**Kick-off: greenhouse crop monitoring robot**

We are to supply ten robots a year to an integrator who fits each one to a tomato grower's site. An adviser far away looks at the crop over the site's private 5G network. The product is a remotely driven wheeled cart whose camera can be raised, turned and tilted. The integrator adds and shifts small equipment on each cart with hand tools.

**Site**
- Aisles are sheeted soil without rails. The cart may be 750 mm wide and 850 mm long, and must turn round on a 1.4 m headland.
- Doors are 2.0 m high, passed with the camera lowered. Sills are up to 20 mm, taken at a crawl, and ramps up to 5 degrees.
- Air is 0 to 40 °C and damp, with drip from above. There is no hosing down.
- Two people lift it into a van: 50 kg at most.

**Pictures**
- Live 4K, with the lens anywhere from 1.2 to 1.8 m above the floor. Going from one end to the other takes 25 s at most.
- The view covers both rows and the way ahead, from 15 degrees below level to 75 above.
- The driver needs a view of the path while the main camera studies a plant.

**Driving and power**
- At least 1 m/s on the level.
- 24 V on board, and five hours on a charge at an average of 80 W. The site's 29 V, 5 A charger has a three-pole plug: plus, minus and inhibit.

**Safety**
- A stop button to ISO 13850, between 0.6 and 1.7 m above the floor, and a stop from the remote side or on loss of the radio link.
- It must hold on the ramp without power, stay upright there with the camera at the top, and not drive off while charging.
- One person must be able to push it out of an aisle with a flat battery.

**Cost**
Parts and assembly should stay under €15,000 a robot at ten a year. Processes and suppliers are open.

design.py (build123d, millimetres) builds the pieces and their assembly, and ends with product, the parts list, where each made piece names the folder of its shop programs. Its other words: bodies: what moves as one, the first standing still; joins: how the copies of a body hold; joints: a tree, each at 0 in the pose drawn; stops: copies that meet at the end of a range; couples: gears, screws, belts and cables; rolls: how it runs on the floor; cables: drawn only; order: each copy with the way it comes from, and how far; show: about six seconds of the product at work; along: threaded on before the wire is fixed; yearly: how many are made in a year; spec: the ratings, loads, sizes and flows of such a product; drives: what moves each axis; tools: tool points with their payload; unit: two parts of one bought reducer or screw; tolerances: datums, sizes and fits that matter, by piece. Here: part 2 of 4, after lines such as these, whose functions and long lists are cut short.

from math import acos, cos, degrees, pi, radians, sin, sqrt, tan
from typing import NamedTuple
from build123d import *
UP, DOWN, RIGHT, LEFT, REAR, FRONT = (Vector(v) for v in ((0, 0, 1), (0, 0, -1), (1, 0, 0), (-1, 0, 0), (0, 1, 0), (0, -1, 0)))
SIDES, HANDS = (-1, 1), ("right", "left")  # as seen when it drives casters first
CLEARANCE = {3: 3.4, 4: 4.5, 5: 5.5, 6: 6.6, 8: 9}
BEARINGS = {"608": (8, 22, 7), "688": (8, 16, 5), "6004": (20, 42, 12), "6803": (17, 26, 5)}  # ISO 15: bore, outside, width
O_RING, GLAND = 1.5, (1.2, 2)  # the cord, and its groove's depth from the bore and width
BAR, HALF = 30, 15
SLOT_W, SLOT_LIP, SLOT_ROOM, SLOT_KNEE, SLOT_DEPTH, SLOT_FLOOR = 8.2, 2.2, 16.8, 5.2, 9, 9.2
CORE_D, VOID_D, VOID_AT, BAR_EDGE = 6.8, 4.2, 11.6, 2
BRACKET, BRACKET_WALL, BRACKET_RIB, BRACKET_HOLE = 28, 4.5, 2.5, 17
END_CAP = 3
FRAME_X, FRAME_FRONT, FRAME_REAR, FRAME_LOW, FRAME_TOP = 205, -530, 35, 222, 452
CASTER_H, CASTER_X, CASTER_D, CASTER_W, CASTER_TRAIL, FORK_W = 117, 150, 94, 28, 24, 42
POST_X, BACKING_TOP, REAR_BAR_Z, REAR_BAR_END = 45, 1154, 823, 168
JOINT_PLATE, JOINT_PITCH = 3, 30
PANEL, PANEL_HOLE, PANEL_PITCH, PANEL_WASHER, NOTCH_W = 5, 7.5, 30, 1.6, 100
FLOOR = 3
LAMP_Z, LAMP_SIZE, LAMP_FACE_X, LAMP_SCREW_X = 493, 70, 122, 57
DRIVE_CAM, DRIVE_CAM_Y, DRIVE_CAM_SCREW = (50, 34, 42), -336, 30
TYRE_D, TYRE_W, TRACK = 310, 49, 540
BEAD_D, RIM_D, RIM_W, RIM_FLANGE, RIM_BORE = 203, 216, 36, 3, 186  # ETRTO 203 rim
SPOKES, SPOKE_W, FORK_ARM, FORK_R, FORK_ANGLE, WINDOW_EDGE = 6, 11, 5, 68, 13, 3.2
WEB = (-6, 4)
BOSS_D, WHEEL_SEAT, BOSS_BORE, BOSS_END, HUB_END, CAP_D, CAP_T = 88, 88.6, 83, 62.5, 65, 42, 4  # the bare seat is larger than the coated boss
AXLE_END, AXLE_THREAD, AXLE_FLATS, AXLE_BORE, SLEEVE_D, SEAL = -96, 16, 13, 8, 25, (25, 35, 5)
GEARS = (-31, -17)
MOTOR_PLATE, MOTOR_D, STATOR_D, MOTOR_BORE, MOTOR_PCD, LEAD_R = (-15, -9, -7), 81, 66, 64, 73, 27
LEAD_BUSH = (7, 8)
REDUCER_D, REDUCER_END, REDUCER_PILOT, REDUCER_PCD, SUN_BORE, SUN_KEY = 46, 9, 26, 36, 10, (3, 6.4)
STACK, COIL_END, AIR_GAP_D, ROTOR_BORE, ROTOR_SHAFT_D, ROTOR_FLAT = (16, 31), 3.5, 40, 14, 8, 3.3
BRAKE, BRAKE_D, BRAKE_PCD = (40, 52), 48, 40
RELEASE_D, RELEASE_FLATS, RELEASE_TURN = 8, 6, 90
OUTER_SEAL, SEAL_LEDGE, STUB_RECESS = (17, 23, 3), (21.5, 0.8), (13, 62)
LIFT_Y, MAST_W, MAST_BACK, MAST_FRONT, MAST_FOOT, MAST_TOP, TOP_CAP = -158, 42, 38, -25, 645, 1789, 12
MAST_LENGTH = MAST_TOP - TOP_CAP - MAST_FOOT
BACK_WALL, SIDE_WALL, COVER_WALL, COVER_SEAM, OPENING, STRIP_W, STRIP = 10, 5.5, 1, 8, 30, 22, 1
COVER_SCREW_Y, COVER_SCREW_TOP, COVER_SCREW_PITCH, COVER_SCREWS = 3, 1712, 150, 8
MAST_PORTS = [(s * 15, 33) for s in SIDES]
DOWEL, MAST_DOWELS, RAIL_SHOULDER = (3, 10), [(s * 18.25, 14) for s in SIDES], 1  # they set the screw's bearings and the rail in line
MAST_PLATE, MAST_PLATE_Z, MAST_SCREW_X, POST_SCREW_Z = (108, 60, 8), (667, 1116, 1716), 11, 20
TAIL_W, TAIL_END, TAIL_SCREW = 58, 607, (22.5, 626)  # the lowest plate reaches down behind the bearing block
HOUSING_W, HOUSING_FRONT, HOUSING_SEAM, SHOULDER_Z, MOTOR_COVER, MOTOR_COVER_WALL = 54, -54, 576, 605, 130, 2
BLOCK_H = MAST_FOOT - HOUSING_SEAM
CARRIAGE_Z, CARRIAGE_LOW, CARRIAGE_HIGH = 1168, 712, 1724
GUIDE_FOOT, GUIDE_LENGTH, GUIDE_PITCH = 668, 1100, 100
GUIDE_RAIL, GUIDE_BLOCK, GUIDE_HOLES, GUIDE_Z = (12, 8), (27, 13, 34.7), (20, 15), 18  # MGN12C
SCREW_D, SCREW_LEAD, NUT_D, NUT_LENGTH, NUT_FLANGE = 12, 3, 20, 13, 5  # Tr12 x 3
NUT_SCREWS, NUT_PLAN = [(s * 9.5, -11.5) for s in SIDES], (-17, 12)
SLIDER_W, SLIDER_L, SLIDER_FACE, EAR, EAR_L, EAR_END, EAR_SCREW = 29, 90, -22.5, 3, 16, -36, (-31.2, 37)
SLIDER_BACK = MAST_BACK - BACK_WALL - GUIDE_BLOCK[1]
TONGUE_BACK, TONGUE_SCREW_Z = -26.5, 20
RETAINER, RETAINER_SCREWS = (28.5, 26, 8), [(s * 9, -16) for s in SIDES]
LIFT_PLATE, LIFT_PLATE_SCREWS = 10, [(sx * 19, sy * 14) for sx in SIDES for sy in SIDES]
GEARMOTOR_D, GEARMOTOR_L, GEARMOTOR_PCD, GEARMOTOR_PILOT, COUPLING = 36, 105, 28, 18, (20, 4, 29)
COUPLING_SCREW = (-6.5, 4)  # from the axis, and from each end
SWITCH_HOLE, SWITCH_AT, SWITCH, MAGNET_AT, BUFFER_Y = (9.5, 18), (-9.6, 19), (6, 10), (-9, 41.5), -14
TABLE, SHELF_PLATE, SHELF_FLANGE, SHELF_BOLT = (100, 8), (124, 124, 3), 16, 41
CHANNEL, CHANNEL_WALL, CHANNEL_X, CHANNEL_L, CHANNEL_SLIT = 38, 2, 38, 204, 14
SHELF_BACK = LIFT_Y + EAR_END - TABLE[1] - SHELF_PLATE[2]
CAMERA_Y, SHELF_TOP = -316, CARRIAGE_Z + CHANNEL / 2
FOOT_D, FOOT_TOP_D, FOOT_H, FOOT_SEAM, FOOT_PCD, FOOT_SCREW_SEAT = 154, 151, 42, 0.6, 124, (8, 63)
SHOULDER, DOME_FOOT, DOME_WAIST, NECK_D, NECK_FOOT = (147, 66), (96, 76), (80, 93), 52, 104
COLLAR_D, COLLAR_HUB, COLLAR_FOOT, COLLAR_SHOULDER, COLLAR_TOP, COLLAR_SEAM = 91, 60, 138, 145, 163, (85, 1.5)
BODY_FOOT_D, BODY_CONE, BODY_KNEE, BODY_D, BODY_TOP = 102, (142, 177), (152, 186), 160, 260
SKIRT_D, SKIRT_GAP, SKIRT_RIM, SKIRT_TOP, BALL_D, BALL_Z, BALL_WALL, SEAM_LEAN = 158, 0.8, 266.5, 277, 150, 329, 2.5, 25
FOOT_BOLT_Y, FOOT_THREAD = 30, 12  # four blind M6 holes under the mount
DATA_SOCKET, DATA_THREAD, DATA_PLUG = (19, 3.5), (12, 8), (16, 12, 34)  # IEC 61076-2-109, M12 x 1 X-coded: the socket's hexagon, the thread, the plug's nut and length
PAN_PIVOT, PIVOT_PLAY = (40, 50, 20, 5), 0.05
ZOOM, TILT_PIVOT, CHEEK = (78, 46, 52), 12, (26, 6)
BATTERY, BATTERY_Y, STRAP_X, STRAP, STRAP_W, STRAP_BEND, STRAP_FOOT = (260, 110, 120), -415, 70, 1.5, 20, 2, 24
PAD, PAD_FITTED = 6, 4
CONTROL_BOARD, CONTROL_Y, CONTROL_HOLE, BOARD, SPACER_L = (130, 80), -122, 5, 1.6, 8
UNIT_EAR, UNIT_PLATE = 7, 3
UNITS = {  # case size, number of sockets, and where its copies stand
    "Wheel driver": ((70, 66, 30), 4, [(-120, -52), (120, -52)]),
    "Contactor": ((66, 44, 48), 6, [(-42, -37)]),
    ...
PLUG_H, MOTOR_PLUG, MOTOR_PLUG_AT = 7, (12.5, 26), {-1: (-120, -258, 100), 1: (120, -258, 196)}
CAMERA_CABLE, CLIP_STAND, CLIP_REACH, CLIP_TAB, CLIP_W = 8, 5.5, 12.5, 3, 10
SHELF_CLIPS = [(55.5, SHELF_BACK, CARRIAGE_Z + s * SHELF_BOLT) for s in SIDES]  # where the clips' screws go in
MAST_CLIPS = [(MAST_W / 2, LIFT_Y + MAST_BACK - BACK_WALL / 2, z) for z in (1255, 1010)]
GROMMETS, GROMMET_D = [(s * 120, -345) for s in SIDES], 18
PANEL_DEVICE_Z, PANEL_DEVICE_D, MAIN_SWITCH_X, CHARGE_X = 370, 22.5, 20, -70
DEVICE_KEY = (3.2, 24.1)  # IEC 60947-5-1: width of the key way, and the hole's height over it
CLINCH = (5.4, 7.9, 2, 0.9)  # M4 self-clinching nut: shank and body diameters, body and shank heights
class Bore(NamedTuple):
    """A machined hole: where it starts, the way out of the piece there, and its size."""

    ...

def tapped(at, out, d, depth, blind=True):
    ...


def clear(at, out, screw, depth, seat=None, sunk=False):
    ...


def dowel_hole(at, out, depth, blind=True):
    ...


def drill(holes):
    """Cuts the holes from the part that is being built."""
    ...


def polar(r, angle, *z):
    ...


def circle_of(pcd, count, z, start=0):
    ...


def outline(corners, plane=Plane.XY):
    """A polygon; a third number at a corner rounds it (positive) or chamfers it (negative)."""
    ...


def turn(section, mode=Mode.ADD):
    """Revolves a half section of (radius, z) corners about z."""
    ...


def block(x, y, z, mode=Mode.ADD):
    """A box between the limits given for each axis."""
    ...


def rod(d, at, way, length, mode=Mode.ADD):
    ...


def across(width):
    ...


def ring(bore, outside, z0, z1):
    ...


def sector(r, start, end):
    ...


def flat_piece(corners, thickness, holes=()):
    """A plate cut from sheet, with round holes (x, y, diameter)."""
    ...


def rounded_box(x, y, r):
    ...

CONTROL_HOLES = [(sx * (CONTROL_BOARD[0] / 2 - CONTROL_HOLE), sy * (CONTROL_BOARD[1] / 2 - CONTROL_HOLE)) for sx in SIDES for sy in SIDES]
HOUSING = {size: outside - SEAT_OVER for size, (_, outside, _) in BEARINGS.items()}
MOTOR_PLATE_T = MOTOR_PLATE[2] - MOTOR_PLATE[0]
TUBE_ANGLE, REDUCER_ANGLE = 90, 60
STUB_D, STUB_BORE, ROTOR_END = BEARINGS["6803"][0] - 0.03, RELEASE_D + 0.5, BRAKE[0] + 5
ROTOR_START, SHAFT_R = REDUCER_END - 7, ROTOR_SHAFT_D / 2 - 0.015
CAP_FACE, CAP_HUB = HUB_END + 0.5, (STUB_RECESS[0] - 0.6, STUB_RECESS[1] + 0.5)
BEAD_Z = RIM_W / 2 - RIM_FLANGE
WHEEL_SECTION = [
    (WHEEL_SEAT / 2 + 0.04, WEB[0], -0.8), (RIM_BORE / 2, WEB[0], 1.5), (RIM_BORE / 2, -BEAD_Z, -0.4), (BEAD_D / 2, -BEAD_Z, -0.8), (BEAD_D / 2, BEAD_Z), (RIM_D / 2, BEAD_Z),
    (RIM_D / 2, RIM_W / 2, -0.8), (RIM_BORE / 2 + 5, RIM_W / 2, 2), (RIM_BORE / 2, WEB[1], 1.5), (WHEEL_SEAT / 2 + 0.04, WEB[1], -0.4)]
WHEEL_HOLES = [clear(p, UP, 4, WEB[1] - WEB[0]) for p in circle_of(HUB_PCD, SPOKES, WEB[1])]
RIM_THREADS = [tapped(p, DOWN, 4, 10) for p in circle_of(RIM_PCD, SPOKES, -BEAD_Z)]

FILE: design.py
def wheel_windows():
    reach = RIM_BORE / 2 - 2
    with BuildSketch(Plane.XY.offset(WEB[0])) as windows:
        with Locations(Rot(0, 0, FORK_ANGLE - 1)):
            Circle(reach)
        Circle(BOSS_D / 2 + 4, mode=Mode.SUBTRACT)
        arm = degrees(FORK_ARM / reach) * 0.65
        half = [(BOSS_D / 2, SPOKE_W / 2), (FORK_R - 4, SPOKE_W / 2 - 1), polar(reach + 3, FORK_ANGLE + arm), polar(reach + 3, FORK_ANGLE - arm)]
        with PolarLocations(0, SPOKES):
            Polygon(*[(x, -y) for x, y in half], (FORK_R, 0), *reversed(half), align=None, mode=Mode.SUBTRACT)
        fillet(windows.vertices(), WINDOW_EDGE)
    return windows.sketch


def make_wheel():
    with BuildPart() as wheel:
        turn(WHEEL_SECTION)
        extrude(wheel_windows(), WEB[1] - WEB[0], dir=UP, mode=Mode.SUBTRACT)
        drill(WHEEL_HOLES + RIM_THREADS)
    return wheel.part


def make_tyre():
    bead, seat, crown, blocks = BEAD_Z + 0.3, BEAD_D / 2 - 0.2, TYRE_D / 2, 32
    with BuildPart() as tyre:
        wall = lambda s: [(seat, s * bead), (RIM_D / 2 + 0.2, s * bead), (RIM_D / 2 + 0.2, s * RIM_W / 2), (RIM_D / 2 + 12, s * TYRE_W / 2, 25), (crown, s * TYRE_W / 2, TYRE_W / 2 - 1)]
        turn(wall(-1) + wall(1)[::-1])
        for s in SIDES:
            turn(ring(TYRE_D - 6, TYRE_D + 2, s * 5, s * 7), Mode.SUBTRACT)
        for s in SIDES:
            with PolarLocations(0, blocks, s * 90 / blocks):
                with Locations(Pos(crown - 5, 0, s * 16) * Rot(0, -s * 38, 0) * Rot(s * 30, 0, 0)):
                    Box(6, 3, 18, mode=Mode.SUBTRACT)
    return tyre.part


def make_stator():
    coils, coil_r = 12, (AIR_GAP_D + STATOR_D) / 4 - 0.5
    with BuildPart() as stator:
        turn(ring(AIR_GAP_D, STATOR_D - 0.06, *STACK))
        with PolarLocations(coil_r, coils, 180 / coils):
            with Locations((0, 0, sum(STACK) / 2)):
                Box(8.5, 8, STACK[1] - STACK[0] + 2 * COIL_END)
        block((-STATOR_D, -STATOR_D / 2 + 3), across(4), STACK, Mode.SUBTRACT)  # way for the brake and sensor leads
    return stator.part


def make_hall_board():
    with BuildPart() as board:
        turn(ring(AIR_GAP_D + 2, STATOR_D - 10, STACK[1] + COIL_END, STACK[1] + COIL_END + 1))
    return board.part


def make_rotor():
    with BuildPart() as rotor:
        turn(ring(ROTOR_BORE, AIR_GAP_D - 1, *STACK))
    return rotor.part


REDUCER_HOLES = [Bore(p, DOWN, 3, 7, "flat", True) for p in circle_of(REDUCER_PCD, 3, MOTOR_PLATE[2], REDUCER_ANGLE)]
REDUCER_MIDDLE = ROTOR_START - 2


def make_reducer_case():
    with BuildPart() as case:
        turn([(7.05, MOTOR_PLATE[1]), (REDUCER_PILOT / 2 - 0.02, MOTOR_PLATE[1], -0.3), (REDUCER_PILOT / 2 - 0.02, MOTOR_PLATE[2]), (REDUCER_D / 2, MOTOR_PLATE[2]), (REDUCER_D / 2, REDUCER_END, -0.5),
              (7.05, REDUCER_END), (7.05, REDUCER_MIDDLE + 4.1), (17.1, REDUCER_MIDDLE + 4.1), (17.1, REDUCER_MIDDLE + 0.2), (14, REDUCER_MIDDLE + 0.2), (14, REDUCER_MIDDLE - 4.1), (7.05, REDUCER_MIDDLE - 4.1)])
        drill(REDUCER_HOLES)
    return case.part


def make_reducer_output():
    with BuildPart() as output:
        turn([(0, GEARS[0]), (SUN_BORE / 2 - 0.015, GEARS[0], -0.4), (SUN_BORE / 2 - 0.015, GEARS[1]), (7, GEARS[1]), (7, REDUCER_MIDDLE - 4), (13.9, REDUCER_MIDDLE - 4), (13.9, REDUCER_MIDDLE), (0, REDUCER_MIDDLE)])
        block((0, SUN_KEY[1] - 0.2), across(SUN_KEY[0] - 0.02), (GEARS[0] + 1, GEARS[1]))
    return output.part


def flatted_bore(z0, z1):
    with BuildSketch(Plane.XY.offset(z0)) as bore:
        Circle(ROTOR_SHAFT_D / 2)
        with Locations((ROTOR_FLAT + 0.02, 0)):
            Rectangle(ROTOR_SHAFT_D, ROTOR_SHAFT_D, align=(Align.MIN, Align.CENTER), mode=Mode.SUBTRACT)
    extrude(bore.sketch, z1 - z0, mode=Mode.SUBTRACT)


def make_reducer_input():
    with BuildPart() as sun:
        turn([(0, REDUCER_MIDDLE + 0.3), (17, REDUCER_MIDDLE + 0.3), (17, REDUCER_MIDDLE + 4), (7, REDUCER_MIDDLE + 4), (7, REDUCER_END - 0.1), (0, REDUCER_END - 0.1)])
        flatted_bore(ROTOR_START - 0.3, REDUCER_END + 1)
    return sun.part


BRAKE_HOLES = [Bore(p, UP, 3, 5.5, "flat", True) for p in circle_of(BRAKE_PCD, 3, BRAKE[1], TUBE_ANGLE + 60)]


RELEASE_CAM, RELEASE_LUG = (BRAKE[1] - 5, BRAKE[1] - 3), 15
SPINDLE_HOLES = [Bore((0, 0, CAP_FACE), UP, 3, 8, "flat", True)]


def make_brake_body():
    with BuildPart() as brake:
        turn([(7.5, BRAKE[0]), (BRAKE_D / 2, BRAKE[0], -0.5), (BRAKE_D / 2, BRAKE[1], -0.3), (RELEASE_D / 2 + 0.03, BRAKE[1]), (RELEASE_D / 2 + 0.03, RELEASE_CAM[1] + 0.05), (6.1, RELEASE_CAM[1] + 0.05), (6.1, RELEASE_CAM[0] - 0.05),
              (0, RELEASE_CAM[0] - 0.05), (0, ROTOR_END + 0.8), (5.5, ROTOR_END + 0.8), (5.5, BRAKE[0] + 5.2), (16, BRAKE[0] + 5.2), (16, BRAKE[0] + 1.8), (7.5, BRAKE[0] + 1.8)])
        extrude(outline(sector(11, -RELEASE_LUG, RELEASE_TURN + RELEASE_LUG), Plane.XY.offset(RELEASE_CAM[0] - 0.05)), RELEASE_CAM[1] - RELEASE_CAM[0] + 0.1, dir=UP, mode=Mode.SUBTRACT)
        drill(BRAKE_HOLES)
    return brake.part


def make_brake_disc():
    with BuildPart() as disc:
        turn([(0, BRAKE[0]), (7, BRAKE[0]), (7, BRAKE[0] + 2), (15.5, BRAKE[0] + 2), (15.5, BRAKE[0] + 5), (0, BRAKE[0] + 5)])
        flatted_bore(BRAKE[0], BRAKE[1])
    return disc.part


def make_brake_spindle():
    """Its cam lifts the armature off the disc, and stays in a notch at each end of its turn."""
    with BuildPart() as spindle:
        turn([(0, RELEASE_CAM[0]), (6, RELEASE_CAM[0]), (6, RELEASE_CAM[1]), (RELEASE_D / 2, RELEASE_CAM[1]), (RELEASE_D / 2, CAP_FACE, -0.3), (0, CAP_FACE)])
        extrude(outline(sector(10, -RELEASE_LUG, RELEASE_LUG), Plane.XY.offset(RELEASE_CAM[0])), RELEASE_CAM[1] - RELEASE_CAM[0], dir=UP)
        for s in SIDES:
            block(across(RELEASE_D), (s * (RELEASE_FLATS / 2 - 0.03), s * RELEASE_D), (STUB_RECESS[1], CAP_FACE), Mode.SUBTRACT)
        drill(SPINDLE_HOLES)
    return spindle.part


def make_lead_bush():
    bore, outside = (d / 2 for d in LEAD_BUSH)
    with BuildPart() as bush:
        turn([(bore, -1), (outside + 1, -1), (outside + 1, 0), (outside - 0.02, 0), (outside - 0.02, MOTOR_PLATE_T), (bore, MOTOR_PLATE_T)])
    return bush.part


def make_shaft_seal(sizes):
    bore, outside, width = sizes
    wall, lip = min(0.3 * width, 0.15 * (outside - bore)), 0.8 * width
    with BuildPart() as seal:
        turn([(bore / 2, 0), (outside / 2, 0), (outside / 2, width), (outside / 2 - wall, width), (outside / 2 - wall, wall), (bore / 2 + wall, wall), (bore / 2 + wall, lip), (bore / 2, lip)])
    return seal.part


def make_o_ring(bore):
    with BuildPart() as seal:
        Torus((bore + O_RING) / 2, O_RING / 2)
    return seal.part


# ======== Casters: z = 0 is the mounting face, the wheel trails toward -y

CASTER_AXLE = (-CASTER_TRAIL, CASTER_D / 2 - CASTER_H)


def make_caster_stem():
    with BuildPart() as stem:
        turn([(0, 8), (4, 8, -0.6), (4, 0), (17, 0), (17, -4), (6, -4), (6, -9), (9, -9), (9, -12), (0, -12)])
        for s in SIDES:
            block((s * 15, s * 18), across(34), (-4, 0), Mode.SUBTRACT)  # spanner flats
    return stem.part


def make_caster_fork():
    y, z = CASTER_AXLE
    hood, neck = CASTER_D / 2 + 5, FORK_W / 2
    with BuildPart() as fork:
        revolve(outline([(0, -neck), (hood, -neck, 12), (hood, neck, 12), (0, neck)], Plane((0, y, z), x_dir=REAR, z_dir=DOWN)), Axis((0, y, z), RIGHT))
        apron = [(y - hood, z + 24), (y - 27, z + 22, 8), (y - 6, z - 16, 11), (neck + 4, z + 32), (neck + 4, 0), (y - hood, 0)]
        extrude(outline(apron, Plane.YZ), neck, both=True, mode=Mode.INTERSECT)
        turn([(0, -4.1), (neck, -4.1, 2), (neck, -34, 4), (0, -34)])
        rod(CASTER_D + 4, (-CASTER_W / 2 - 1, y, z), RIGHT, CASTER_W + 2, Mode.SUBTRACT)
        turn([(0, -4), (6.05, -4), (6.05, -8.9), (9.1, -8.9), (9.1, -12.1), (0, -12.1)], Mode.SUBTRACT)
        rod(8, (-FORK_W / 2, y, z), RIGHT, FORK_W)
        for s in SIDES:
            rod(15, (s * FORK_W / 2, y, z), (s, 0, 0), 1.5)
    return fork.part


def make_caster_wheel():
    side = lambda s: [(4.05, s * (CASTER_W / 2 + 0.8)), (9, s * (CASTER_W / 2 + 0.8)), (11, s * (CASTER_W / 2 - 3)), (32, s * (CASTER_W / 2 - 3)), (34, s * CASTER_W / 2), (CASTER_D / 2, s * CASTER_W / 2, 9)]
    with BuildPart() as wheel:
        turn(side(-1) + side(1)[::-1])
    return wheel.part


# ======== Lift

MAST_INNER, WALL_Y = MAST_W / 2 - SIDE_WALL, MAST_BACK - BACK_WALL
COVER_SCREW_Z = [COVER_SCREW_TOP - k * COVER_SCREW_PITCH - MAST_FOOT for k in range(COVER_SCREWS)]
GUIDE_SCREW_Z = [z + GUIDE_PITCH / 2 for z in range(0, GUIDE_LENGTH, GUIDE_PITCH)]
MAST_LIP, COVER_EDGE, COVER_LIP = COVER_SEAM - 10, COVER_SEAM - 0.4, OPENING / 2 + 0.3
MAST_HALF = [(MAST_W / 2, MAST_BACK), (MAST_W / 2, COVER_SEAM), (MAST_W / 2 - COVER_WALL, COVER_SEAM), (MAST_W / 2 - COVER_WALL, MAST_LIP), (MAST_INNER, MAST_LIP)]
MAST_FLOOR = [(MAST_INNER, WALL_Y), (-GUIDE_RAIL[0] / 2, WALL_Y), (-GUIDE_RAIL[0] / 2, WALL_Y - RAIL_SHOULDER), (-MAST_INNER, WALL_Y - RAIL_SHOULDER)]  # the rail lies against the shoulder
MAST_SECTION = MAST_HALF + MAST_FLOOR + [(-x, y) for x, y in reversed(MAST_HALF)]
MAST_HOLES = [
    *[tapped((0, MAST_BACK, GUIDE_FOOT - MAST_FOOT + z), REAR, 3, BACK_WALL, False) for z in GUIDE_SCREW_Z],
    *[tapped((s * MAST_SCREW_X, MAST_BACK, z - MAST_FOOT), REAR, 5, BACK_WALL + RAIL_SHOULDER, False) for s in SIDES for z in MAST_PLATE_Z],
    *[tapped((s * (MAST_W / 2 - COVER_WALL), COVER_SCREW_Y, z), RIGHT * s, 3, SIDE_WALL - COVER_WALL, False) for s in SIDES for z in COVER_SCREW_Z],
    *[tapped((x, y, z), UP if z else DOWN, 4, 10) for x, y in MAST_PORTS for z in (0, MAST_LENGTH)],
    *[dowel_hole((x, y, z), UP if z else DOWN, DOWEL[1] / 2 + 2) for x, y in MAST_DOWELS for z in (0, MAST_LENGTH)],
    *[tapped((x, y - LIFT_Y, z - MAST_FOOT), RIGHT, 4, 7) for x, y, z in MAST_CLIPS]]


def make_mast():
    with BuildPart() as mast:
        extrude(outline(MAST_SECTION), MAST_LENGTH, dir=UP)
        drill(MAST_HOLES)
    return mast.part


def mast_cover_section(side):
    inner, lip = MAST_W / 2 - COVER_WALL, MAST_FRONT + COVER_WALL
    corners = [(inner, COVER_EDGE), (MAST_W / 2, COVER_EDGE), (MAST_W / 2, MAST_FRONT, 2 * COVER_WALL), (COVER_LIP, MAST_FRONT), (COVER_LIP, lip), (inner, lip, COVER_WALL)]
    return [(side * c[0], *c[1:]) for c in corners]


def mast_cover_holes(side):
    return [clear((side * MAST_W / 2, COVER_SCREW_Y, z), RIGHT * side, 3, COVER_WALL) for z in COVER_SCREW_Z]


COVER_SPAN = (0.5, MAST_LENGTH - 0.5)


def make_right_mast_cover():
    with BuildPart() as cover:
        extrude(outline(mast_cover_section(1), Plane.XY.offset(COVER_SPAN[0])), COVER_SPAN[1] - COVER_SPAN[0], dir=UP)
        drill(mast_cover_holes(1))
    return cover.part


def make_left_mast_cover():
    with BuildPart() as cover:
        add(mirror(make_right_mast_cover(), Plane.YZ, mode=Mode.PRIVATE))
    return cover.part


STRIP_SCREW_Z = (MAST_FOOT + RETAINER[2] / 2, MAST_TOP - TOP_CAP / 2)


def make_cover_strip():
    return flat_piece(rounded_box(across(STRIP_W), (MAST_FOOT + 0.5, MAST_TOP), 1), STRIP, [(0, z, CLEARANCE[3]) for z in STRIP_SCREW_Z])


MAST_PLATE_EARS = [(s * POST_X, k * POST_SCREW_Z, CLEARANCE[6]) for s in SIDES for k in (-1, 0, 1)]  # the middle holes stay empty
MAST_PLATE_HOLES = [clear((s * MAST_SCREW_X, 0, MAST_PLATE[2]), UP, 5, MAST_PLATE[2]) for s in SIDES]


def make_mast_plate(drilled=True):
    width, height, thickness = MAST_PLATE
    with BuildPart() as plate:
        add(flat_piece(rounded_box(across(width), across(height), 2), thickness, MAST_PLATE_EARS))
        drill(MAST_PLATE_HOLES * drilled)
    return plate.part


TAIL_HOLES = [clear((s * TAIL_SCREW[0], TAIL_SCREW[1] - MAST_PLATE_Z[0], MAST_PLATE[2]), UP, 5, MAST_PLATE[2]) for s in SIDES]


def make_mast_foot_plate(drilled=True):
    """Its tail ties the bearing block to the mast and the posts, and takes the moment of the screw's thrust."""
    width, height, thickness = MAST_PLATE
    corners, end = rounded_box(across(width), across(height), 2), TAIL_END - MAST_PLATE_Z[0]
    corners[1:1] = [(-TAIL_W / 2, -height / 2, 3), (-TAIL_W / 2, end, 3), (TAIL_W / 2, end, 3), (TAIL_W / 2, -height / 2, 3)]
    with BuildPart() as plate:
        add(flat_piece(corners, thickness, MAST_PLATE_EARS))
        drill((MAST_PLATE_HOLES + TAIL_HOLES) * drilled)
    return plate.part


THRUST_SEAT = BLOCK_H - 2 * BEARINGS["608"][2]
BLOCK_SIDE = [(MAST_BACK, 0), (MAST_BACK, BLOCK_H), (MAST_FRONT, BLOCK_H), (HOUSING_FRONT, SHOULDER_Z - HOUSING_SEAM, 3), (HOUSING_FRONT, 0)]
BLOCK_HOLES = [
    Bore((0, 0, BLOCK_H), UP, BEARINGS["608"][1], BLOCK_H - THRUST_SEAT, "flat", True),
    Bore((0, 0, 0), DOWN, 18, BLOCK_H, seat=(30, THRUST_SEAT - 4)),
    *[tapped((x, y, BLOCK_H), UP, 4, 10) for x, y in RETAINER_SCREWS],
    *[tapped((x, y, 0), DOWN, 4, 10) for x, y in LIFT_PLATE_SCREWS],
    *[clear((x, y, 0), DOWN, 4, BLOCK_H, (7.5, BLOCK_H - 22)) for x, y in MAST_PORTS],
    Bore((*SWITCH_HOLE, 0), DOWN, 7, BLOCK_H),
    *[dowel_hole((x, y, BLOCK_H), UP, DOWEL[1] / 2 + 2) for x, y in MAST_DOWELS],
    *[tapped((s * TAIL_SCREW[0], MAST_BACK, TAIL_SCREW[1] - HOUSING_SEAM), REAR, 5, 10) for s in SIDES],
    Bore((COUPLING_SCREW[0], MAST_BACK, COUPLING[2] - COUPLING_SCREW[1]), REAR, 6, MAST_BACK - 10)]  # a key reaches the coupling's upper screw here


def make_bearing_block():
    with BuildPart() as housing:
        extrude(outline(BLOCK_SIDE, Plane.YZ), HOUSING_W / 2, both=True)
        drill(BLOCK_HOLES)
    return housing.part


RETAINER_PLAN = rounded_box(across(RETAINER[0]), (MAST_FRONT + STRIP, RETAINER[1]), 2)
RETAINER_HOLES = [
    Bore((0, 0, RETAINER[2]), UP, 18, RETAINER[2]),
    *[clear((x, y, RETAINER[2]), UP, 4, RETAINER[2], (7.5, 4.5)) for x, y in RETAINER_SCREWS],
    Bore((*SWITCH_HOLE, RETAINER[2]), UP, LEAD_BUSH[1], RETAINER[2]),
    tapped((0, MAST_FRONT + STRIP, RETAINER[2] / 2), FRONT, 3, 7)]


def make_bearing_retainer():
    with BuildPart() as retainer:
        extrude(outline(RETAINER_PLAN), RETAINER[2], dir=UP)
        drill(RETAINER_HOLES)
    return retainer.part


TOP_CAP_PLAN = rounded_box(across(MAST_W), (MAST_FRONT + STRIP, MAST_BACK), 1)
TOP_CAP_HOLES = [
    Bore((0, 0, 0), DOWN, HOUSING["688"], BEARINGS["688"][2], "flat", True),
    Bore((0, 0, 0), DOWN, 13, BEARINGS["688"][2] + 3, "flat", True),
    *[clear((x, y, TOP_CAP), UP, 4, TOP_CAP, (7.5, 4.5)) for x, y in MAST_PORTS],
    *[dowel_hole((x, y, 0), DOWN, DOWEL[1] / 2 + 2) for x, y in MAST_DOWELS],
    tapped((0, MAST_FRONT + STRIP, TOP_CAP / 2), FRONT, 3, 7)]


def make_top_cap():
    with BuildPart() as cap:
        extrude(outline(TOP_CAP_PLAN), TOP_CAP, dir=UP)
        drill(TOP_CAP_HOLES)
    return cap.part


def housing_plan(inset, edge):
    return rounded_box(across(HOUSING_W - 2 * inset), (HOUSING_FRONT + inset, MAST_BACK - inset), edge)


LIFT_PLATE_PLAN = housing_plan(MOTOR_COVER_WALL + 0.15, 2)
MOTOR_COVER_SCREWS = [(s, y) for s in SIDES for y in (-40, 26)]
LIFT_PLATE_HOLES = [
    Bore((0, 0, LIFT_PLATE), UP, GEARMOTOR_PILOT + 0.1, LIFT_PLATE),
    *[clear(p, UP, 3, LIFT_PLATE, sunk=True) for p in circle_of(GEARMOTOR_PCD, 4, LIFT_PLATE)],
    *[clear((x, y, LIFT_PLATE), UP, 4, LIFT_PLATE) for x, y in LIFT_PLATE_SCREWS],
    Bore((*SWITCH_HOLE, LIFT_PLATE), UP, 7, LIFT_PLATE),
    *[tapped((s * (HOUSING_W / 2 - MOTOR_COVER_WALL - 0.15), y, LIFT_PLATE / 2), RIGHT * s, 3, 6) for s, y in MOTOR_COVER_SCREWS]]


def make_lift_motor_plate():
    with BuildPart() as plate:
        extrude(outline(LIFT_PLATE_PLAN), LIFT_PLATE, dir=UP)
        drill(LIFT_PLATE_HOLES)
    return plate.part


MOTOR_COVER_HOLES = [clear((s * HOUSING_W / 2, y, MOTOR_COVER + 0.5 - LIFT_PLATE / 2), RIGHT * s, 3, MOTOR_COVER_WALL) for s, y in MOTOR_COVER_SCREWS]


def make_motor_cover():
    with BuildPart() as cover:
        extrude(outline(housing_plan(0, 3)), MOTOR_COVER, dir=UP)
        extrude(outline(housing_plan(MOTOR_COVER_WALL, 1)), MOTOR_COVER, dir=UP, mode=Mode.SUBTRACT)
        drill(MOTOR_COVER_HOLES + PLUG_SCREW_HOLES)
    return cover.part


PLUG_HOLE, PLUG_LIP, PLUG_SCREW_Y = (0, -36), 8, 10
PLUG_SCREW_HOLES = [Bore((s * HOUSING_W / 2, PLUG_SCREW_Y, PLUG_LIP / 2), RIGHT * s, 3.2, MOTOR_COVER_WALL) for s in SIDES]


def make_cover_plug():
    with BuildPart() as plug:
        extrude(outline(housing_plan(0, 3)), 3, dir=DOWN)
        extrude(outline(housing_plan(MOTOR_COVER_WALL + 0.2, 1.5)), PLUG_LIP, dir=UP)
        chamfer(plug.edges().group_by(Axis.Z)[-1], 0.6)
        extrude(outline(housing_plan(MOTOR_COVER_WALL + 2.2, 1)), PLUG_LIP, dir=UP, mode=Mode.SUBTRACT)
        for s in SIDES:
            block((s * (HOUSING_W / 2 - 12), s * (HOUSING_W / 2 - MOTOR_COVER_WALL - 1)), (PLUG_SCREW_Y - 4, PLUG_SCREW_Y + 4), (0, PLUG_LIP))
        drill([hole._replace(d=2.2, depth=12) for hole in PLUG_SCREW_HOLES])
        rod(14, (*PLUG_HOLE, 0), DOWN, 3, Mode.SUBTRACT)
    return plug.part

GUIDE_SCREWS = [(sx * GUIDE_HOLES[0] / 2, sb * GUIDE_Z + sz * GUIDE_HOLES[1] / 2) for sx in SIDES for sb in SIDES for sz in SIDES]
GUIDE_SEAT = 5.5
SLIDER_HOLES = [
    Bore((0, 0, -SLIDER_L / 2), DOWN, SCREW_D + 1.5, SLIDER_L, seat=(NUT_D, NUT_LENGTH + 1)),
    *[tapped((x, y, -SLIDER_L / 2), DOWN, 3, 7) for x, y in NUT_SCREWS],
    *[clear((x, SLIDER_FACE, z), FRONT, 3, SLIDER_BACK - SLIDER_FACE, (6, GUIDE_SEAT)) for x, z in GUIDE_SCREWS],
    *[clear((sx * SLIDER_W / 2, EAR_SCREW[0], sz * EAR_SCREW[1]), RIGHT * sx, 4, EAR) for sx in SIDES for sz in SIDES],
    Bore((MAGNET_AT[0], SLIDER_BACK, MAGNET_AT[1]), REAR, 4.1, 2, "flat", True)]


def make_slider():
    with BuildPart() as slider:
        block(across(SLIDER_W), (EAR_END, SLIDER_BACK), across(SLIDER_L))
        block(across(SLIDER_W - 2 * EAR), (EAR_END, SLIDER_FACE), across(SLIDER_L), Mode.SUBTRACT)  # the cover strip runs here
        block(across(SLIDER_W), (EAR_END, SLIDER_FACE), across(SLIDER_L - 2 * EAR_L), Mode.SUBTRACT)
        drill(SLIDER_HOLES)
    return slider.part


TONGUE_W = SLIDER_W - 2 * EAR - 0.06
TONGUE_HOLES = [
    *[tapped((TONGUE_W / 2, EAR_SCREW[0], s * EAR_SCREW[1]), RIGHT, 4, TONGUE_W, False) for s in SIDES],
    *[tapped((0, EAR_END, s * TONGUE_SCREW_Z), FRONT, 5, TONGUE_BACK - EAR_END, False) for s in SIDES]]


def make_tongue():
    with BuildPart() as tongue:
        block(across(TONGUE_W), (EAR_END, TONGUE_BACK), across(SLIDER_L))
        drill(TONGUE_HOLES)
    return tongue.part


SHELF_BOLTS = [(sx * SHELF_BOLT, sy * SHELF_BOLT) for sx in SIDES for sy in SIDES]
TABLE_HOLES = [tapped((x, y, TABLE[1]), UP, 8, TABLE[1], False) for x, y in SHELF_BOLTS] + [clear((0, s * TONGUE_SCREW_Z, TABLE[1]), UP, 5, TABLE[1], sunk=True) for s in SIDES]


def make_table(drilled=True):
    with BuildPart() as table:
        add(flat_piece(rounded_box(across(TABLE[0]), across(TABLE[0]), 3), TABLE[1]))
        drill(TABLE_HOLES * drilled)
    return table.part


SHELF_THREADS = [tapped((x, z - CARRIAGE_Z, SHELF_PLATE[2]), UP, 4, SHELF_PLATE[2], False) for x, _, z in SHELF_CLIPS]


def make_shelf_plate():
    """Its upper and lower edges are folded forward."""
    width, height, t = SHELF_PLATE
    half = [(height / 2, 0, 2 * t), (height / 2, SHELF_FLANGE), (height / 2 - t, SHELF_FLANGE), (height / 2 - t, t, t)]
    with BuildPart() as plate:
        extrude(outline(half + [(-c[0], *c[1:]) for c in reversed(half)], Plane.YZ), width / 2, both=True)
        drill([clear((x, y, t), UP, 8, t) for x, y in SHELF_BOLTS] + SHELF_THREADS)
    return plate.part


CHANNEL_HOLES = [clear((0, CHANNEL / 2, SHELF_BACK - CAMERA_Y + s * FOOT_BOLT_Y), REAR, 6, CHANNEL_WALL) for s in SIDES]


def make_shelf_channel():
    with BuildPart() as channel:
        with BuildSketch():
            RectangleRounded(CHANNEL, CHANNEL, CHANNEL_WALL + 1)
            RectangleRounded(CHANNEL - 2 * CHANNEL_WALL, CHANNEL - 2 * CHANNEL_WALL, 1, mode=Mode.SUBTRACT)
        extrude(amount=CHANNEL_L)
        block(across(CHANNEL_SLIT), (-CHANNEL, 0), (0, CHANNEL_L), Mode.SUBTRACT)
        drill(CHANNEL_HOLES)
    return channel.part


def make_guide_rail():
    with BuildPart() as rail:
        block(across(GUIDE_RAIL[0]), (WALL_Y - GUIDE_RAIL[1], WALL_Y), (0, GUIDE_LENGTH))
        for s in SIDES:
            block((s * 5, s * 6), (WALL_Y - 6.5, WALL_Y - 4.5), (0, GUIDE_LENGTH), Mode.SUBTRACT)
        drill([Bore((0, WALL_Y - GUIDE_RAIL[1], z), FRONT, 3.5, GUIDE_RAIL[1], seat=(6, 4.5)) for z in GUIDE_SCREW_Z])  # every fourth hole
    return rail.part


GUIDE_BLOCK_HOLES = [Bore((sx * GUIDE_HOLES[0] / 2, SLIDER_BACK, sz * GUIDE_HOLES[1] / 2), FRONT, 3, 3.5, "flat", True) for sx in SIDES for sz in SIDES]


def make_guide_block():
    with BuildPart() as carriage:
        block(across(GUIDE_BLOCK[0]), (SLIDER_BACK, WALL_Y - 3), across(GUIDE_BLOCK[2]))
        block(across(GUIDE_RAIL[0] + 0.1), (WALL_Y - GUIDE_RAIL[1] - 0.05, WALL_Y), across(GUIDE_BLOCK[2]), Mode.SUBTRACT)
        for s in SIDES:
            block((s * 5.05, s * 6.1), (WALL_Y - 6.45, WALL_Y - 4.55), across(GUIDE_BLOCK[2]))
        drill(GUIDE_BLOCK_HOLES)
    return carriage.part


SCREW_FOOT, LOCK_NUT = COUPLING[1] + 14, 8
SCREW_TOP, SCREW_FLOAT = BLOCK_H + MAST_LENGTH, 2  # the top journal slides in its 688, and its shoulder stays clear of it
SCREW_SHOULDER = SCREW_TOP - SCREW_FLOAT


def make_lead_screw():
    with BuildPart() as screw:
        turn([(0, SCREW_FOOT), (3, SCREW_FOOT, -0.4), (3, THRUST_SEAT - 11), (4, THRUST_SEAT - 11, -0.6), (4, BLOCK_H), (SCREW_D / 2, BLOCK_H), (SCREW_D / 2, SCREW_SHOULDER - 1.5, -0.9),
              (5, SCREW_SHOULDER - 1.5), (5, SCREW_SHOULDER), (3.99, SCREW_SHOULDER), (3.99, SCREW_TOP + 6, -0.5), (0, SCREW_TOP + 6)])
    return screw.part


def make_lead_nut():
    with BuildPart() as nut:
        extrude(outline(rounded_box(across(SLIDER_W - 1), NUT_PLAN, 3)), NUT_FLANGE, dir=DOWN)
        turn([(0, 0), (NUT_D / 2 - 0.05, 0), (NUT_D / 2 - 0.05, NUT_LENGTH, -0.5), (0, NUT_LENGTH)])
        drill([Bore((0, 0, -NUT_FLANGE), DOWN, SCREW_D + 0.1, NUT_FLANGE + NUT_LENGTH)] + [clear((x, y, -NUT_FLANGE), DOWN, 3, NUT_FLANGE, sunk=True) for x, y in NUT_SCREWS])
    return nut.part


def make_lock_nut():
    with BuildPart() as nut:
        turn([(4, 0), (5.8, 0), (5.8, -1.5), (7.5, -1.5), (7.5, -LOCK_NUT, -0.5), (4, -LOCK_NUT)])
        for s in SIDES:
            block((s * 6.5, s * 9), across(16), (-LOCK_NUT, -1.5), Mode.SUBTRACT)
    return nut.part


def make_coupling():
    d, low, high = COUPLING
    with BuildPart() as coupling:
        turn(ring(6, d, low, high))
        for z in (-2, 2):
            turn(ring(d - 4, d, (low + high) / 2 + z - 0.4, (low + high) / 2 + z + 0.4), Mode.SUBTRACT)
        for z in (low + COUPLING_SCREW[1], high - COUPLING_SCREW[1]):
            rod(5, (COUPLING_SCREW[0], 3, z), REAR, d / 2, Mode.SUBTRACT)  # seats of its clamp screws
    return coupling.part


GEARMOTOR_HOLES = [Bore(p, UP, 3, 7, "flat", True) for p in circle_of(GEARMOTOR_PCD, 4, 0)]


def make_lift_motor():
    r = GEARMOTOR_D / 2
    with BuildPart() as motor:
        turn([(0, -GEARMOTOR_L), (r - 2, -GEARMOTOR_L, 1), (r - 2, 12 - GEARMOTOR_L), (r - 0.5, 12 - GEARMOTOR_L), (r - 0.5, -37), (r, -37), (r, 0), (GEARMOTOR_PILOT / 2, 0), (GEARMOTOR_PILOT / 2, 2),
              (3.05, 2), (3.05, -7.9), (5.1, -7.9), (5.1, -12.1), (0, -12.1)])
        drill(GEARMOTOR_HOLES)
    return motor.part


def make_lift_motor_shaft():
    with BuildPart() as shaft:
        turn([(0, -12), (5, -12), (5, -8), (3, -8), (3, 24, -0.4), (0, 24)])
    return shaft.part


def make_limit_switch():
    """It stands clear behind the slider, whose magnet passes by its tip; nothing runs against it."""
    with BuildPart() as switch:
        block(across(SWITCH[0]), across(SWITCH[0]), (0, SWITCH[1]))
    return switch.part


def make_buffer():
    with BuildPart() as buffer:
        turn([(0, 0), (4, 0), (3.35, -6), (0, -6)])
    return buffer.part


def make_magnet():
    with BuildPart() as magnet:
        turn([(0, 0), (2, 0, -0.15), (2, 2, -0.15), (0, 2)])
    return magnet.part


# ======== Dome camera: one bought, sealed unit

FOOT_BOLTS = [(sx * CHANNEL_X, sy * FOOT_BOLT_Y) for sx in SIDES for sy in SIDES]
FOOT_HOLES = [tapped((x, y, 0), DOWN, 6, FOOT_THREAD) for x, y in FOOT_BOLTS]
SOCKET_MOUTH, SOCKET_FLOOR = (0, 0, -DATA_SOCKET[1]), (0, 0, DATA_THREAD[1] + 1 - DATA_SOCKET[1])
BALL_NECK = sqrt((BALL_D / 2) ** 2 - (BALL_Z - SKIRT_TOP) ** 2)


def make_camera_mount():
    """Back box, screwed cover, pipe and coupling, with the camera's socket underneath."""
    foot, groove, (seat_d, seat_z) = FOOT_TOP_D / 2, COLLAR_TOP - COLLAR_SEAM[1], FOOT_SCREW_SEAT
    cover_screw = make_screw("cap", 4, 8)
    with BuildPart() as mount:
        turn([(0, 0), (FOOT_D / 2, 0, -0.6), (foot, FOOT_H - FOOT_SEAM), (foot - FOOT_SEAM, FOOT_H), (foot, FOOT_H + FOOT_SEAM),
              (SHOULDER[0] / 2, SHOULDER[1], 8), (DOME_FOOT[0] / 2, DOME_FOOT[1], 2), (DOME_WAIST[0] / 2, DOME_WAIST[1], 25), (NECK_D / 2, NECK_FOOT, 2),
              (NECK_D / 2, COLLAR_FOOT), (COLLAR_HUB / 2, COLLAR_FOOT), (COLLAR_D / 2, COLLAR_SHOULDER, 3), (COLLAR_D / 2, groove, -0.5),
              (COLLAR_SEAM[0] / 2, groove), (COLLAR_SEAM[0] / 2, COLLAR_TOP), (0, COLLAR_TOP)])
        for at in circle_of(FOOT_PCD, 4, seat_z, 45):
            rod(seat_d, at, UP, DOME_FOOT[1] - seat_z, Mode.SUBTRACT)
            add(Pos(at) * cover_screw)
        with BuildSketch():
            RegularPolygon(DATA_SOCKET[0] / 2, 6, major_radius=False)
        extrude(amount=-DATA_SOCKET[1])
        rod(DATA_THREAD[0], SOCKET_MOUTH, UP, SOCKET_FLOOR[2] - SOCKET_MOUTH[2], Mode.SUBTRACT)
        drill(FOOT_HOLES)
    return mount.part


def pan_pivot(top, play=0):
    """Corners of the head's journal and its collar, from the axis up to top."""
    journal, collar, depth, height = PAN_PIVOT
    low, high = BODY_TOP - depth - play, BODY_TOP - depth + height + play
    return [(0, low), (collar / 2 + play, low), (collar / 2 + play, high), (journal / 2 + play, high), (journal / 2 + play, top)]


def make_camera_body():
    with BuildPart() as body:
        turn([(0, COLLAR_TOP), (BODY_FOOT_D / 2, COLLAR_TOP, 2), (BODY_CONE[0] / 2, BODY_CONE[1], 4), (BODY_CONE[0] / 2 + 0.5, BODY_KNEE[1] - 3, 1),
              (BODY_KNEE[0] / 2 + 1, BODY_KNEE[1], 2), (BODY_D / 2, BODY_TOP, 1), *reversed(pan_pivot(BODY_TOP, PIVOT_PLAY))])
    return body.part


def ball_half(side):
    """The half of the ball's shell that lies to that side of the leaning seam, above the skirt."""
    seam = Plane((0, 0, BALL_Z), x_dir=UP, z_dir=RIGHT * side).rotated((0, SEAM_LEAN, 0))
    with BuildPart() as half:
        with Locations(seam):
            Sphere(BALL_D / 2, arc_size1=0, align=None)
            Sphere(BALL_D / 2 - BALL_WALL, mode=Mode.SUBTRACT)
        split(bisect_by=Plane.XY.offset(SKIRT_TOP))
    return half.part


def make_camera_head():
    """What pans: the skirt, the back of the ball and two cheeks for the zoom block."""
    under, back, cheek = BODY_TOP + SKIRT_GAP, ball_half(1), ZOOM[1] / 2 + PIVOT_PLAY
    with BuildPart() as head:
        turn([*pan_pivot(under), (SKIRT_D / 2, under), (SKIRT_D / 2, SKIRT_RIM, 1), (BALL_NECK + 7, SKIRT_TOP - 6, 15), (BALL_NECK + 1, SKIRT_TOP), (0, SKIRT_TOP)])
        for s in SIDES:
            block(across(CHEEK[0]), (s * cheek, s * (cheek + CHEEK[1])), (SKIRT_TOP, BALL_Z + CHEEK[0] / 2))
            rod(TILT_PIVOT + PIVOT_PLAY, (0, s * cheek, BALL_Z), REAR * s, CHEEK[1], Mode.SUBTRACT)
        add(back)
    return head.part


def make_window():
    """It reaches past the top of the ball, so that the seam stays out of a view straight up."""
    return ball_half(-1)


def make_zoom_block():
    length, width, height = ZOOM
    with BuildPart() as zoom:
        block((-length / 2 + 12, length / 2), across(width), across(height))
        chamfer(zoom.edges().filter_by(Axis.X), 3)
        rod(width - 2, (-length / 2, 0, 0), RIGHT, 12)
        rod(width - 10, (-length / 2, 0, 0), RIGHT, 2, Mode.SUBTRACT)
        for s in SIDES:
            rod(TILT_PIVOT, (0, s * width / 2, 0), REAR * s, CHEEK[1])
    return zoom.part


def make_camera_plug():
    """Moulded on the camera cable; z = 0 is the face of its coupling nut."""
    (d, engaged), (nut_d, nut, length), bore = DATA_THREAD, DATA_PLUG, CAMERA_CABLE / 2 + 0.05
    with BuildPart() as plug:
        turn([(bore, -engaged), (d / 2, -engaged, -0.5), (d / 2, 0), (nut_d / 2 - 1, 0), (nut_d / 2 - 1, length - 10), (bore + 1, length), (bore, length)])
        with BuildSketch():
            RegularPolygon(nut_d / 2, 6, major_radius=False)
            Circle(bore, mode=Mode.SUBTRACT)
        extrude(amount=nut)
    return plug.part


# ======== Electrics and fittings


def make_control_board():
    return flat_piece(rounded_box(across(CONTROL_BOARD[0]), across(CONTROL_BOARD[1]), 3), BOARD, [(x, y, 3.2) for x, y in CONTROL_HOLES])


def make_unit(name, fins=0):
    """A cased unit with two fixing ears; its keyed sockets look up."""
    (width, length, height), sockets, _ = UNITS[name]
    with BuildPart() as unit:
        block(across(width), across(length), (0, height))
        fillet(unit.edges().filter_by(Axis.Z), 3)
        block(across(16), across(length + 4 * UNIT_EAR), (0, UNIT_PLATE))
        drill([clear((0, s * (length / 2 + UNIT_EAR), UNIT_PLATE), UP, 3, UNIT_PLATE) for s in SIDES])
        for k in range(sockets):
            x, y = socket_at(name, k)
            block((x - 5, x + 5), (y - 4, y + 4), (height, height + 5))
            block((x - 3.8, x + 3.8), (y - 2.8, y + 2.8), (height + 1, height + 5), Mode.SUBTRACT)
        for k in range(fins):
            y = length / 2 - 6 - 6 * k
            block(across(width), (y - 1.5, y + 1.5), (height - 8, height), Mode.SUBTRACT)
    return unit.part


def socket_at(name, k):
    (width, length, _), sockets, _ = UNITS[name]
    return ((k + 0.5) / sockets - 0.5) * (width - 2), 8 - length / 2


BATTERY_POST = (110, -30, 8)


def make_battery():
    with BuildPart() as battery:
        block(across(BATTERY[0]), across(BATTERY[1]), (0, BATTERY[2]))
        fillet(battery.edges().filter_by(Axis.Z), 8)
        for s in SIDES:
            rod(14, (s * BATTERY_POST[0], BATTERY_POST[1], BATTERY[2]), UP, BATTERY_POST[2])
    return battery.part


def make_terminal_boot():
    with BuildPart() as boot:
        turn([(6.8, 0), (10, 0), (10, BATTERY_POST[2] + 3, 2), (4, BATTERY_POST[2] + 3), (4, BATTERY_POST[2]), (6.8, BATTERY_POST[2])])
    return boot.part


def make_battery_pad():
    with BuildPart() as pad:
        block(across(STRAP_W), across(BATTERY[1] - 10), (0, PAD))
    return pad.part


def panel_device(head, body_d, body_l):
    """Head outside on +z, clamped through the panel by its own ring nut."""
    with BuildPart() as device:
        turn([(0, -PANEL - body_l), (body_d / 2, -PANEL - body_l, 1), (body_d / 2, -PANEL - 4), (11, -PANEL - 4), (11, 0), *head])
        block(across(DEVICE_KEY[0] - 0.5), (-10, PANEL_DEVICE_D / 2 - DEVICE_KEY[1] + 0.4), (0.5 - JOINT_PLATE, 0))  # key against turning
    return device


def make_stop_button():
    return panel_device([(15, 0), (15, 6), (10, 6), (10, 16), (20, 16), (20, 28, 8), (0, 28)], 21, 26).part


def make_reset_button():
    return panel_device([(14.5, 0), (14.5, 8, 1.5), (11.5, 8), (11.5, 6.5), (0, 6.5)], 21, 26).part


def make_main_switch():
    with BuildPart() as switch:
        add(panel_device([(18, 0), (18, 8, 2), (0, 8)], 21, 32).part)
        block(across(8), across(34), (8, 22))
    return switch.part


def make_charge_socket():
    return panel_device([(15, 0), (15, 3, 1), (9.5, 3), (9.5, -12), (0, -12)], 21, 22).part


def make_ring_nut():
    with BuildPart() as nut:
        with BuildSketch():
            RegularPolygon(27 / 2, 8, major_radius=False)
            Circle(11, mode=Mode.SUBTRACT)
        extrude(amount=4)
    return nut.part


def make_lamp():
    """It shines along +x; z = 0 is the top of the rail under its bracket."""
    half, z, face = LAMP_SIZE / 2, LAMP_Z - FRAME_TOP, LAMP_FACE_X - LAMP_SCREW_X
    with BuildPart() as lamp:
        extrude(outline(rounded_box(across(LAMP_SIZE), (z - half, z + half), 12), Plane.YZ.offset(face)), 34, dir=LEFT)
        chamfer(lamp.edges().group_by(Axis.X)[-1], 2)
        extrude(outline(rounded_box(across(LAMP_SIZE - 12), (z - half + 6, z + half - 6), 7), Plane.YZ.offset(face)), 3, dir=LEFT, mode=Mode.SUBTRACT)
        rod(50, (face - 3, 0, z), RIGHT, 3)
        rod(44, (face - 2, 0, z), RIGHT, 2, Mode.SUBTRACT)
        for k in range(-3, 4):
            block((face - 56, face - 34), (8 * k - 1.5, 8 * k + 1.5), (z - half + 8, z + half - 8))
        block((-9, face - 12), across(26), (0, 4))
        block((face - 32, face - 12), across(LAMP_SIZE + 6), (0, 4))
        for s in SIDES:
            block((face - 32, face - 12), (s * half, s * (half + 3)), (0, z + 8))
            rod(10, (face - 22, s * half, z), REAR * s, 7)
        drill([clear((0, 0, 4), UP, 6, 4)])
    return lamp.part


def make_lamp_lens():
    with BuildPart() as lens:
        turn([(0, 0), (21.9, 0), (21.9, 3, 2), (0, 4)])
    return lens.part


def make_driving_camera():
    width, depth, height = DRIVE_CAM
    with BuildPart() as camera:
        block(across(width), across(depth), (6, 6 + height))
        fillet(camera.edges(), 4)
        block(across(22), (-6, DRIVE_CAM_SCREW + 9), (0, 4))
        block(across(22), (-6, 10), (4, 7))
        rod(22, (0, -depth / 2, 6 + height / 2), FRONT, 6)
        rod(14, (0, -depth / 2 - 4, 6 + height / 2), FRONT, 2, Mode.SUBTRACT)
        drill([clear((0, DRIVE_CAM_SCREW, 4), UP, 6, 4)])
    return camera.part


def make_grommet():
    r = GROMMET_D / 2
    with BuildPart() as grommet:
        turn([(r - 3, -2), (r, -2), (r + 1, 0), (r, 0), (r, FLOOR), (r + 2, FLOOR), (r + 2, FLOOR + 2), (r - 3, FLOOR + 2)])
    return grommet.part


def make_motor_plug():
    """Slim enough to pass through the axle plate and the axle nut."""
    d, length = MOTOR_PLUG
    with BuildPart() as plug:
        rod(d, (0, -length / 2, 0), REAR, length)
        block(across(d), across(length), (d / 2 - 0.8, d), Mode.SUBTRACT)  # keyed
    return plug.part


def make_cable_clip():
    """Its screw stands at the origin, and draws it shut round a cable that runs along x."""
    with BuildPart() as clip:
        block(across(CLIP_W), (-CLIP_W / 2, CLIP_REACH), (0, CLIP_TAB))
        for d, mode in ((2 * CLIP_STAND, Mode.ADD), (CAMERA_CABLE, Mode.SUBTRACT)):
            rod(d, (-CLIP_W / 2, CLIP_REACH, CLIP_STAND), RIGHT, CLIP_W, mode)
        drill([clear((0, 0, CLIP_TAB), UP, 4, CLIP_TAB)])
    return clip.part


def make_corner_bracket():
    with BuildPart() as bracket:
        extrude(outline([(0, 0), (BRACKET, 0), (BRACKET, BRACKET_WALL), (BRACKET_WALL, BRACKET), (0, BRACKET)], Plane.XZ), BRACKET / 2, both=True)
        block((BRACKET_WALL, BRACKET), across(BRACKET - 2 * BRACKET_RIB), (BRACKET_WALL, BRACKET), Mode.SUBTRACT)
        drill([clear((BRACKET_HOLE, 0, BRACKET_WALL), UP, 6, BRACKET_WALL), clear((BRACKET_WALL, 0, BRACKET_HOLE), RIGHT, 6, BRACKET_WALL)])
    return bracket.part


NUT_DEPTH = 7


def make_hammer_nut():
    """z = 0 is the face of the extrusion, whose slot runs along x. Its spring bears on the slot's floor and keeps it where it is put."""
    with BuildPart() as nut:
        turn([(3, -SLOT_LIP), (7.9, -SLOT_LIP), (7.9, -SLOT_KNEE), (6.1, -NUT_DEPTH), (4.3, -NUT_DEPTH), (4.3, -SLOT_DEPTH), (3.5, -SLOT_DEPTH), (3.5, -NUT_DEPTH), (3, -NUT_DEPTH)])
        block(across(SLOT_W - 0.3), across(BAR), (-SLOT_DEPTH, 0), Mode.INTERSECT)
    return nut.part


def make_slot_nut():
    half = [(3.9, -0.8), (3.9, -SLOT_LIP), (7.9, -SLOT_LIP), (7.9, -SLOT_KNEE), (5, -8.3)]
    with BuildPart() as nut:
        extrude(outline(half[1:] + [(-y, z) for y, z in reversed(half[1:])], Plane.YZ), 9, both=True)
        rod(8, (0, 0, 0), DOWN, SLOT_DEPTH, Mode.SUBTRACT)
    return nut.part


def make_end_cap():
    with BuildPart() as cap:
        extrude(outline(rounded_box(across(BAR), across(BAR), BAR_EDGE)), END_CAP, dir=UP)
        chamfer(cap.edges().group_by(Axis.Z)[-1], 0.8)
        turn([(0, 0), (CORE_D / 2 + 0.02, 0), (CORE_D / 2 + 0.02, -5, -0.6), (0, -5)])
    return cap.part


# ======== Standard parts

HEADS = {"cap": {3: (5.5, 3), 4: (7, 4), 5: (8.5, 5), 8: (13, 8)}, "button": {3: (5.7, 1.65), 4: (7.6, 2.2), 6: (10.5, 3.3), 8: (14, 4.4)}, "countersunk": {3: (6.7, 1.86), 5: (11.2, 3.1)}}


def make_screw(kind, d, length):
    r, tip = d / 2, min(0.12 * d, 0.6)
    shank = [(0, -length), (r, -length, -tip)]
    head_d, head = HEADS[kind][d]
    top = {"cap": head, "button": head, "countersunk": 0}[kind]
    with BuildPart() as screw:
        if kind == "cap":
            turn(shank + [(r, 0), (head_d / 2, 0), (head_d / 2, head, -0.08 * d), (0, head)])
        elif kind == "button":
            turn(shank + [(r, 0), (head_d / 2, 0), (head_d / 2, 0.15 * head), (0.44 * head_d, 0.5 * head), (0.36 * d, head), (0, head)])
        else:
            turn(shank + [(r, -head), (head_d / 2, 0), (0, 0)])
        with BuildSketch(Plane.XY.offset(top)):
            RegularPolygon((0.4 if kind == "cap" else 0.3) * d, 6, major_radius=False)
        extrude(amount=-0.45 * d * (1 if kind == "cap" else 0.75), mode=Mode.SUBTRACT)
    return screw.part


def make_hexagon(flats, height, bore=0, shank=None):
    with BuildPart() as part:
        with BuildSketch():
            RegularPolygon(flats / 2, 6, major_radius=False)
        extrude(amount=height)
        edge = flats * 0.06
        turn([(0, 0), (flats / 2, 0), (flats * 0.6, edge * 1.3), (flats * 0.6, height - edge * 1.3), (flats / 2, height), (0, height)], Mode.INTERSECT)
        if bore:
            rod(bore, (0, 0, 0), UP, height, Mode.SUBTRACT)
        if shank:
            turn([(0, 0), (shank[0] / 2, 0), (shank[0] / 2, -shank[1], -0.5), (0, -shank[1])])
    return part.part


def make_axle_nut():
    flats, height = 24, 14.8
    with BuildPart() as nut:
        add(make_hexagon(flats, height, AXLE_THREAD))
        turn([(AXLE_THREAD / 2, height), (11.3, height), (9.6, 19.6), (AXLE_THREAD / 2, 19.6)])  # nylon insert
    return nut.part


def make_clinch_nut():
    shank_d, body_d, body, shank = CLINCH
    with BuildPart() as nut:
        turn([(2, -shank), (shank_d / 2, -shank), (shank_d / 2, 0), (body_d / 2, 0), (body_d / 2, body), (2, body)])
    return nut.part


def make_tapping_screw():
    with BuildPart() as screw:
        turn([(0, -9.5), (0.3, -9.5), (1.45, -7.2), (1.45, 0), (2.75, 0), (2.75, 1.4), (1.8, 2.4), (0, 2.4)])
        for size in ((0.7, 3), (3, 0.7)):
            block(*map(across, size), (1, 2.4), Mode.SUBTRACT)
    return screw.part


def make_spacer(d=3, flats=5.5, length=SPACER_L):
    with BuildPart() as spacer:
        add(make_hexagon(flats, length, shank=(d, 4.5)))
        rod(d, (0, 0, length), DOWN, 2 * d, Mode.SUBTRACT)
    return spacer.part


def make_dowel():
    d, length = DOWEL
    with BuildPart() as pin:
        turn([(0, 0), (d / 2, 0, -0.3), (d / 2, length, -0.3), (0, length)])
    return pin.part


def make_washer(bore, outside, thickness):
    with BuildPart() as washer:
        turn(ring(bore, outside, 0, thickness))
    return washer.part


def make_circlip(bore, outside, thickness, gap):
    with BuildPart() as clip:
        turn(ring(bore, outside, 0, thickness))
        block((0, outside), across(gap), (0, thickness), Mode.SUBTRACT)
    return clip.part


def make_bearing_ring(size, outer):
    bore, outside, width = BEARINGS[size]
    race = bore + 0.32 * (outside - bore)
    with BuildPart() as bearing:
        if outer:
            turn([(race / 2 + 0.05, 0.3), (outside / 2 - 0.16 * (outside - bore), 0.3), (outside / 2 - 0.16 * (outside - bore), 0), (outside / 2, 0, -0.3), (outside / 2, width, -0.3),
                  (outside / 2 - 0.16 * (outside - bore), width), (outside / 2 - 0.16 * (outside - bore), width - 0.3), (race / 2 + 0.05, width - 0.3)])
        else:
            turn([(bore / 2, 0, -0.3), (race / 2, 0), (race / 2, width), (bore / 2, width, -0.3)])
    return bearing.part


# ======== Where each copy stands, and the order in which it goes in

PLACES, BODIES, JOINS, GROUPS = {}, {"frame": []}, [], []


def stand(at, way=UP, x=None):
    """A place whose z points along way."""
    return Plane(at, x_dir=x, z_dir=way).location if x else Plane(at, z_dir=way).location
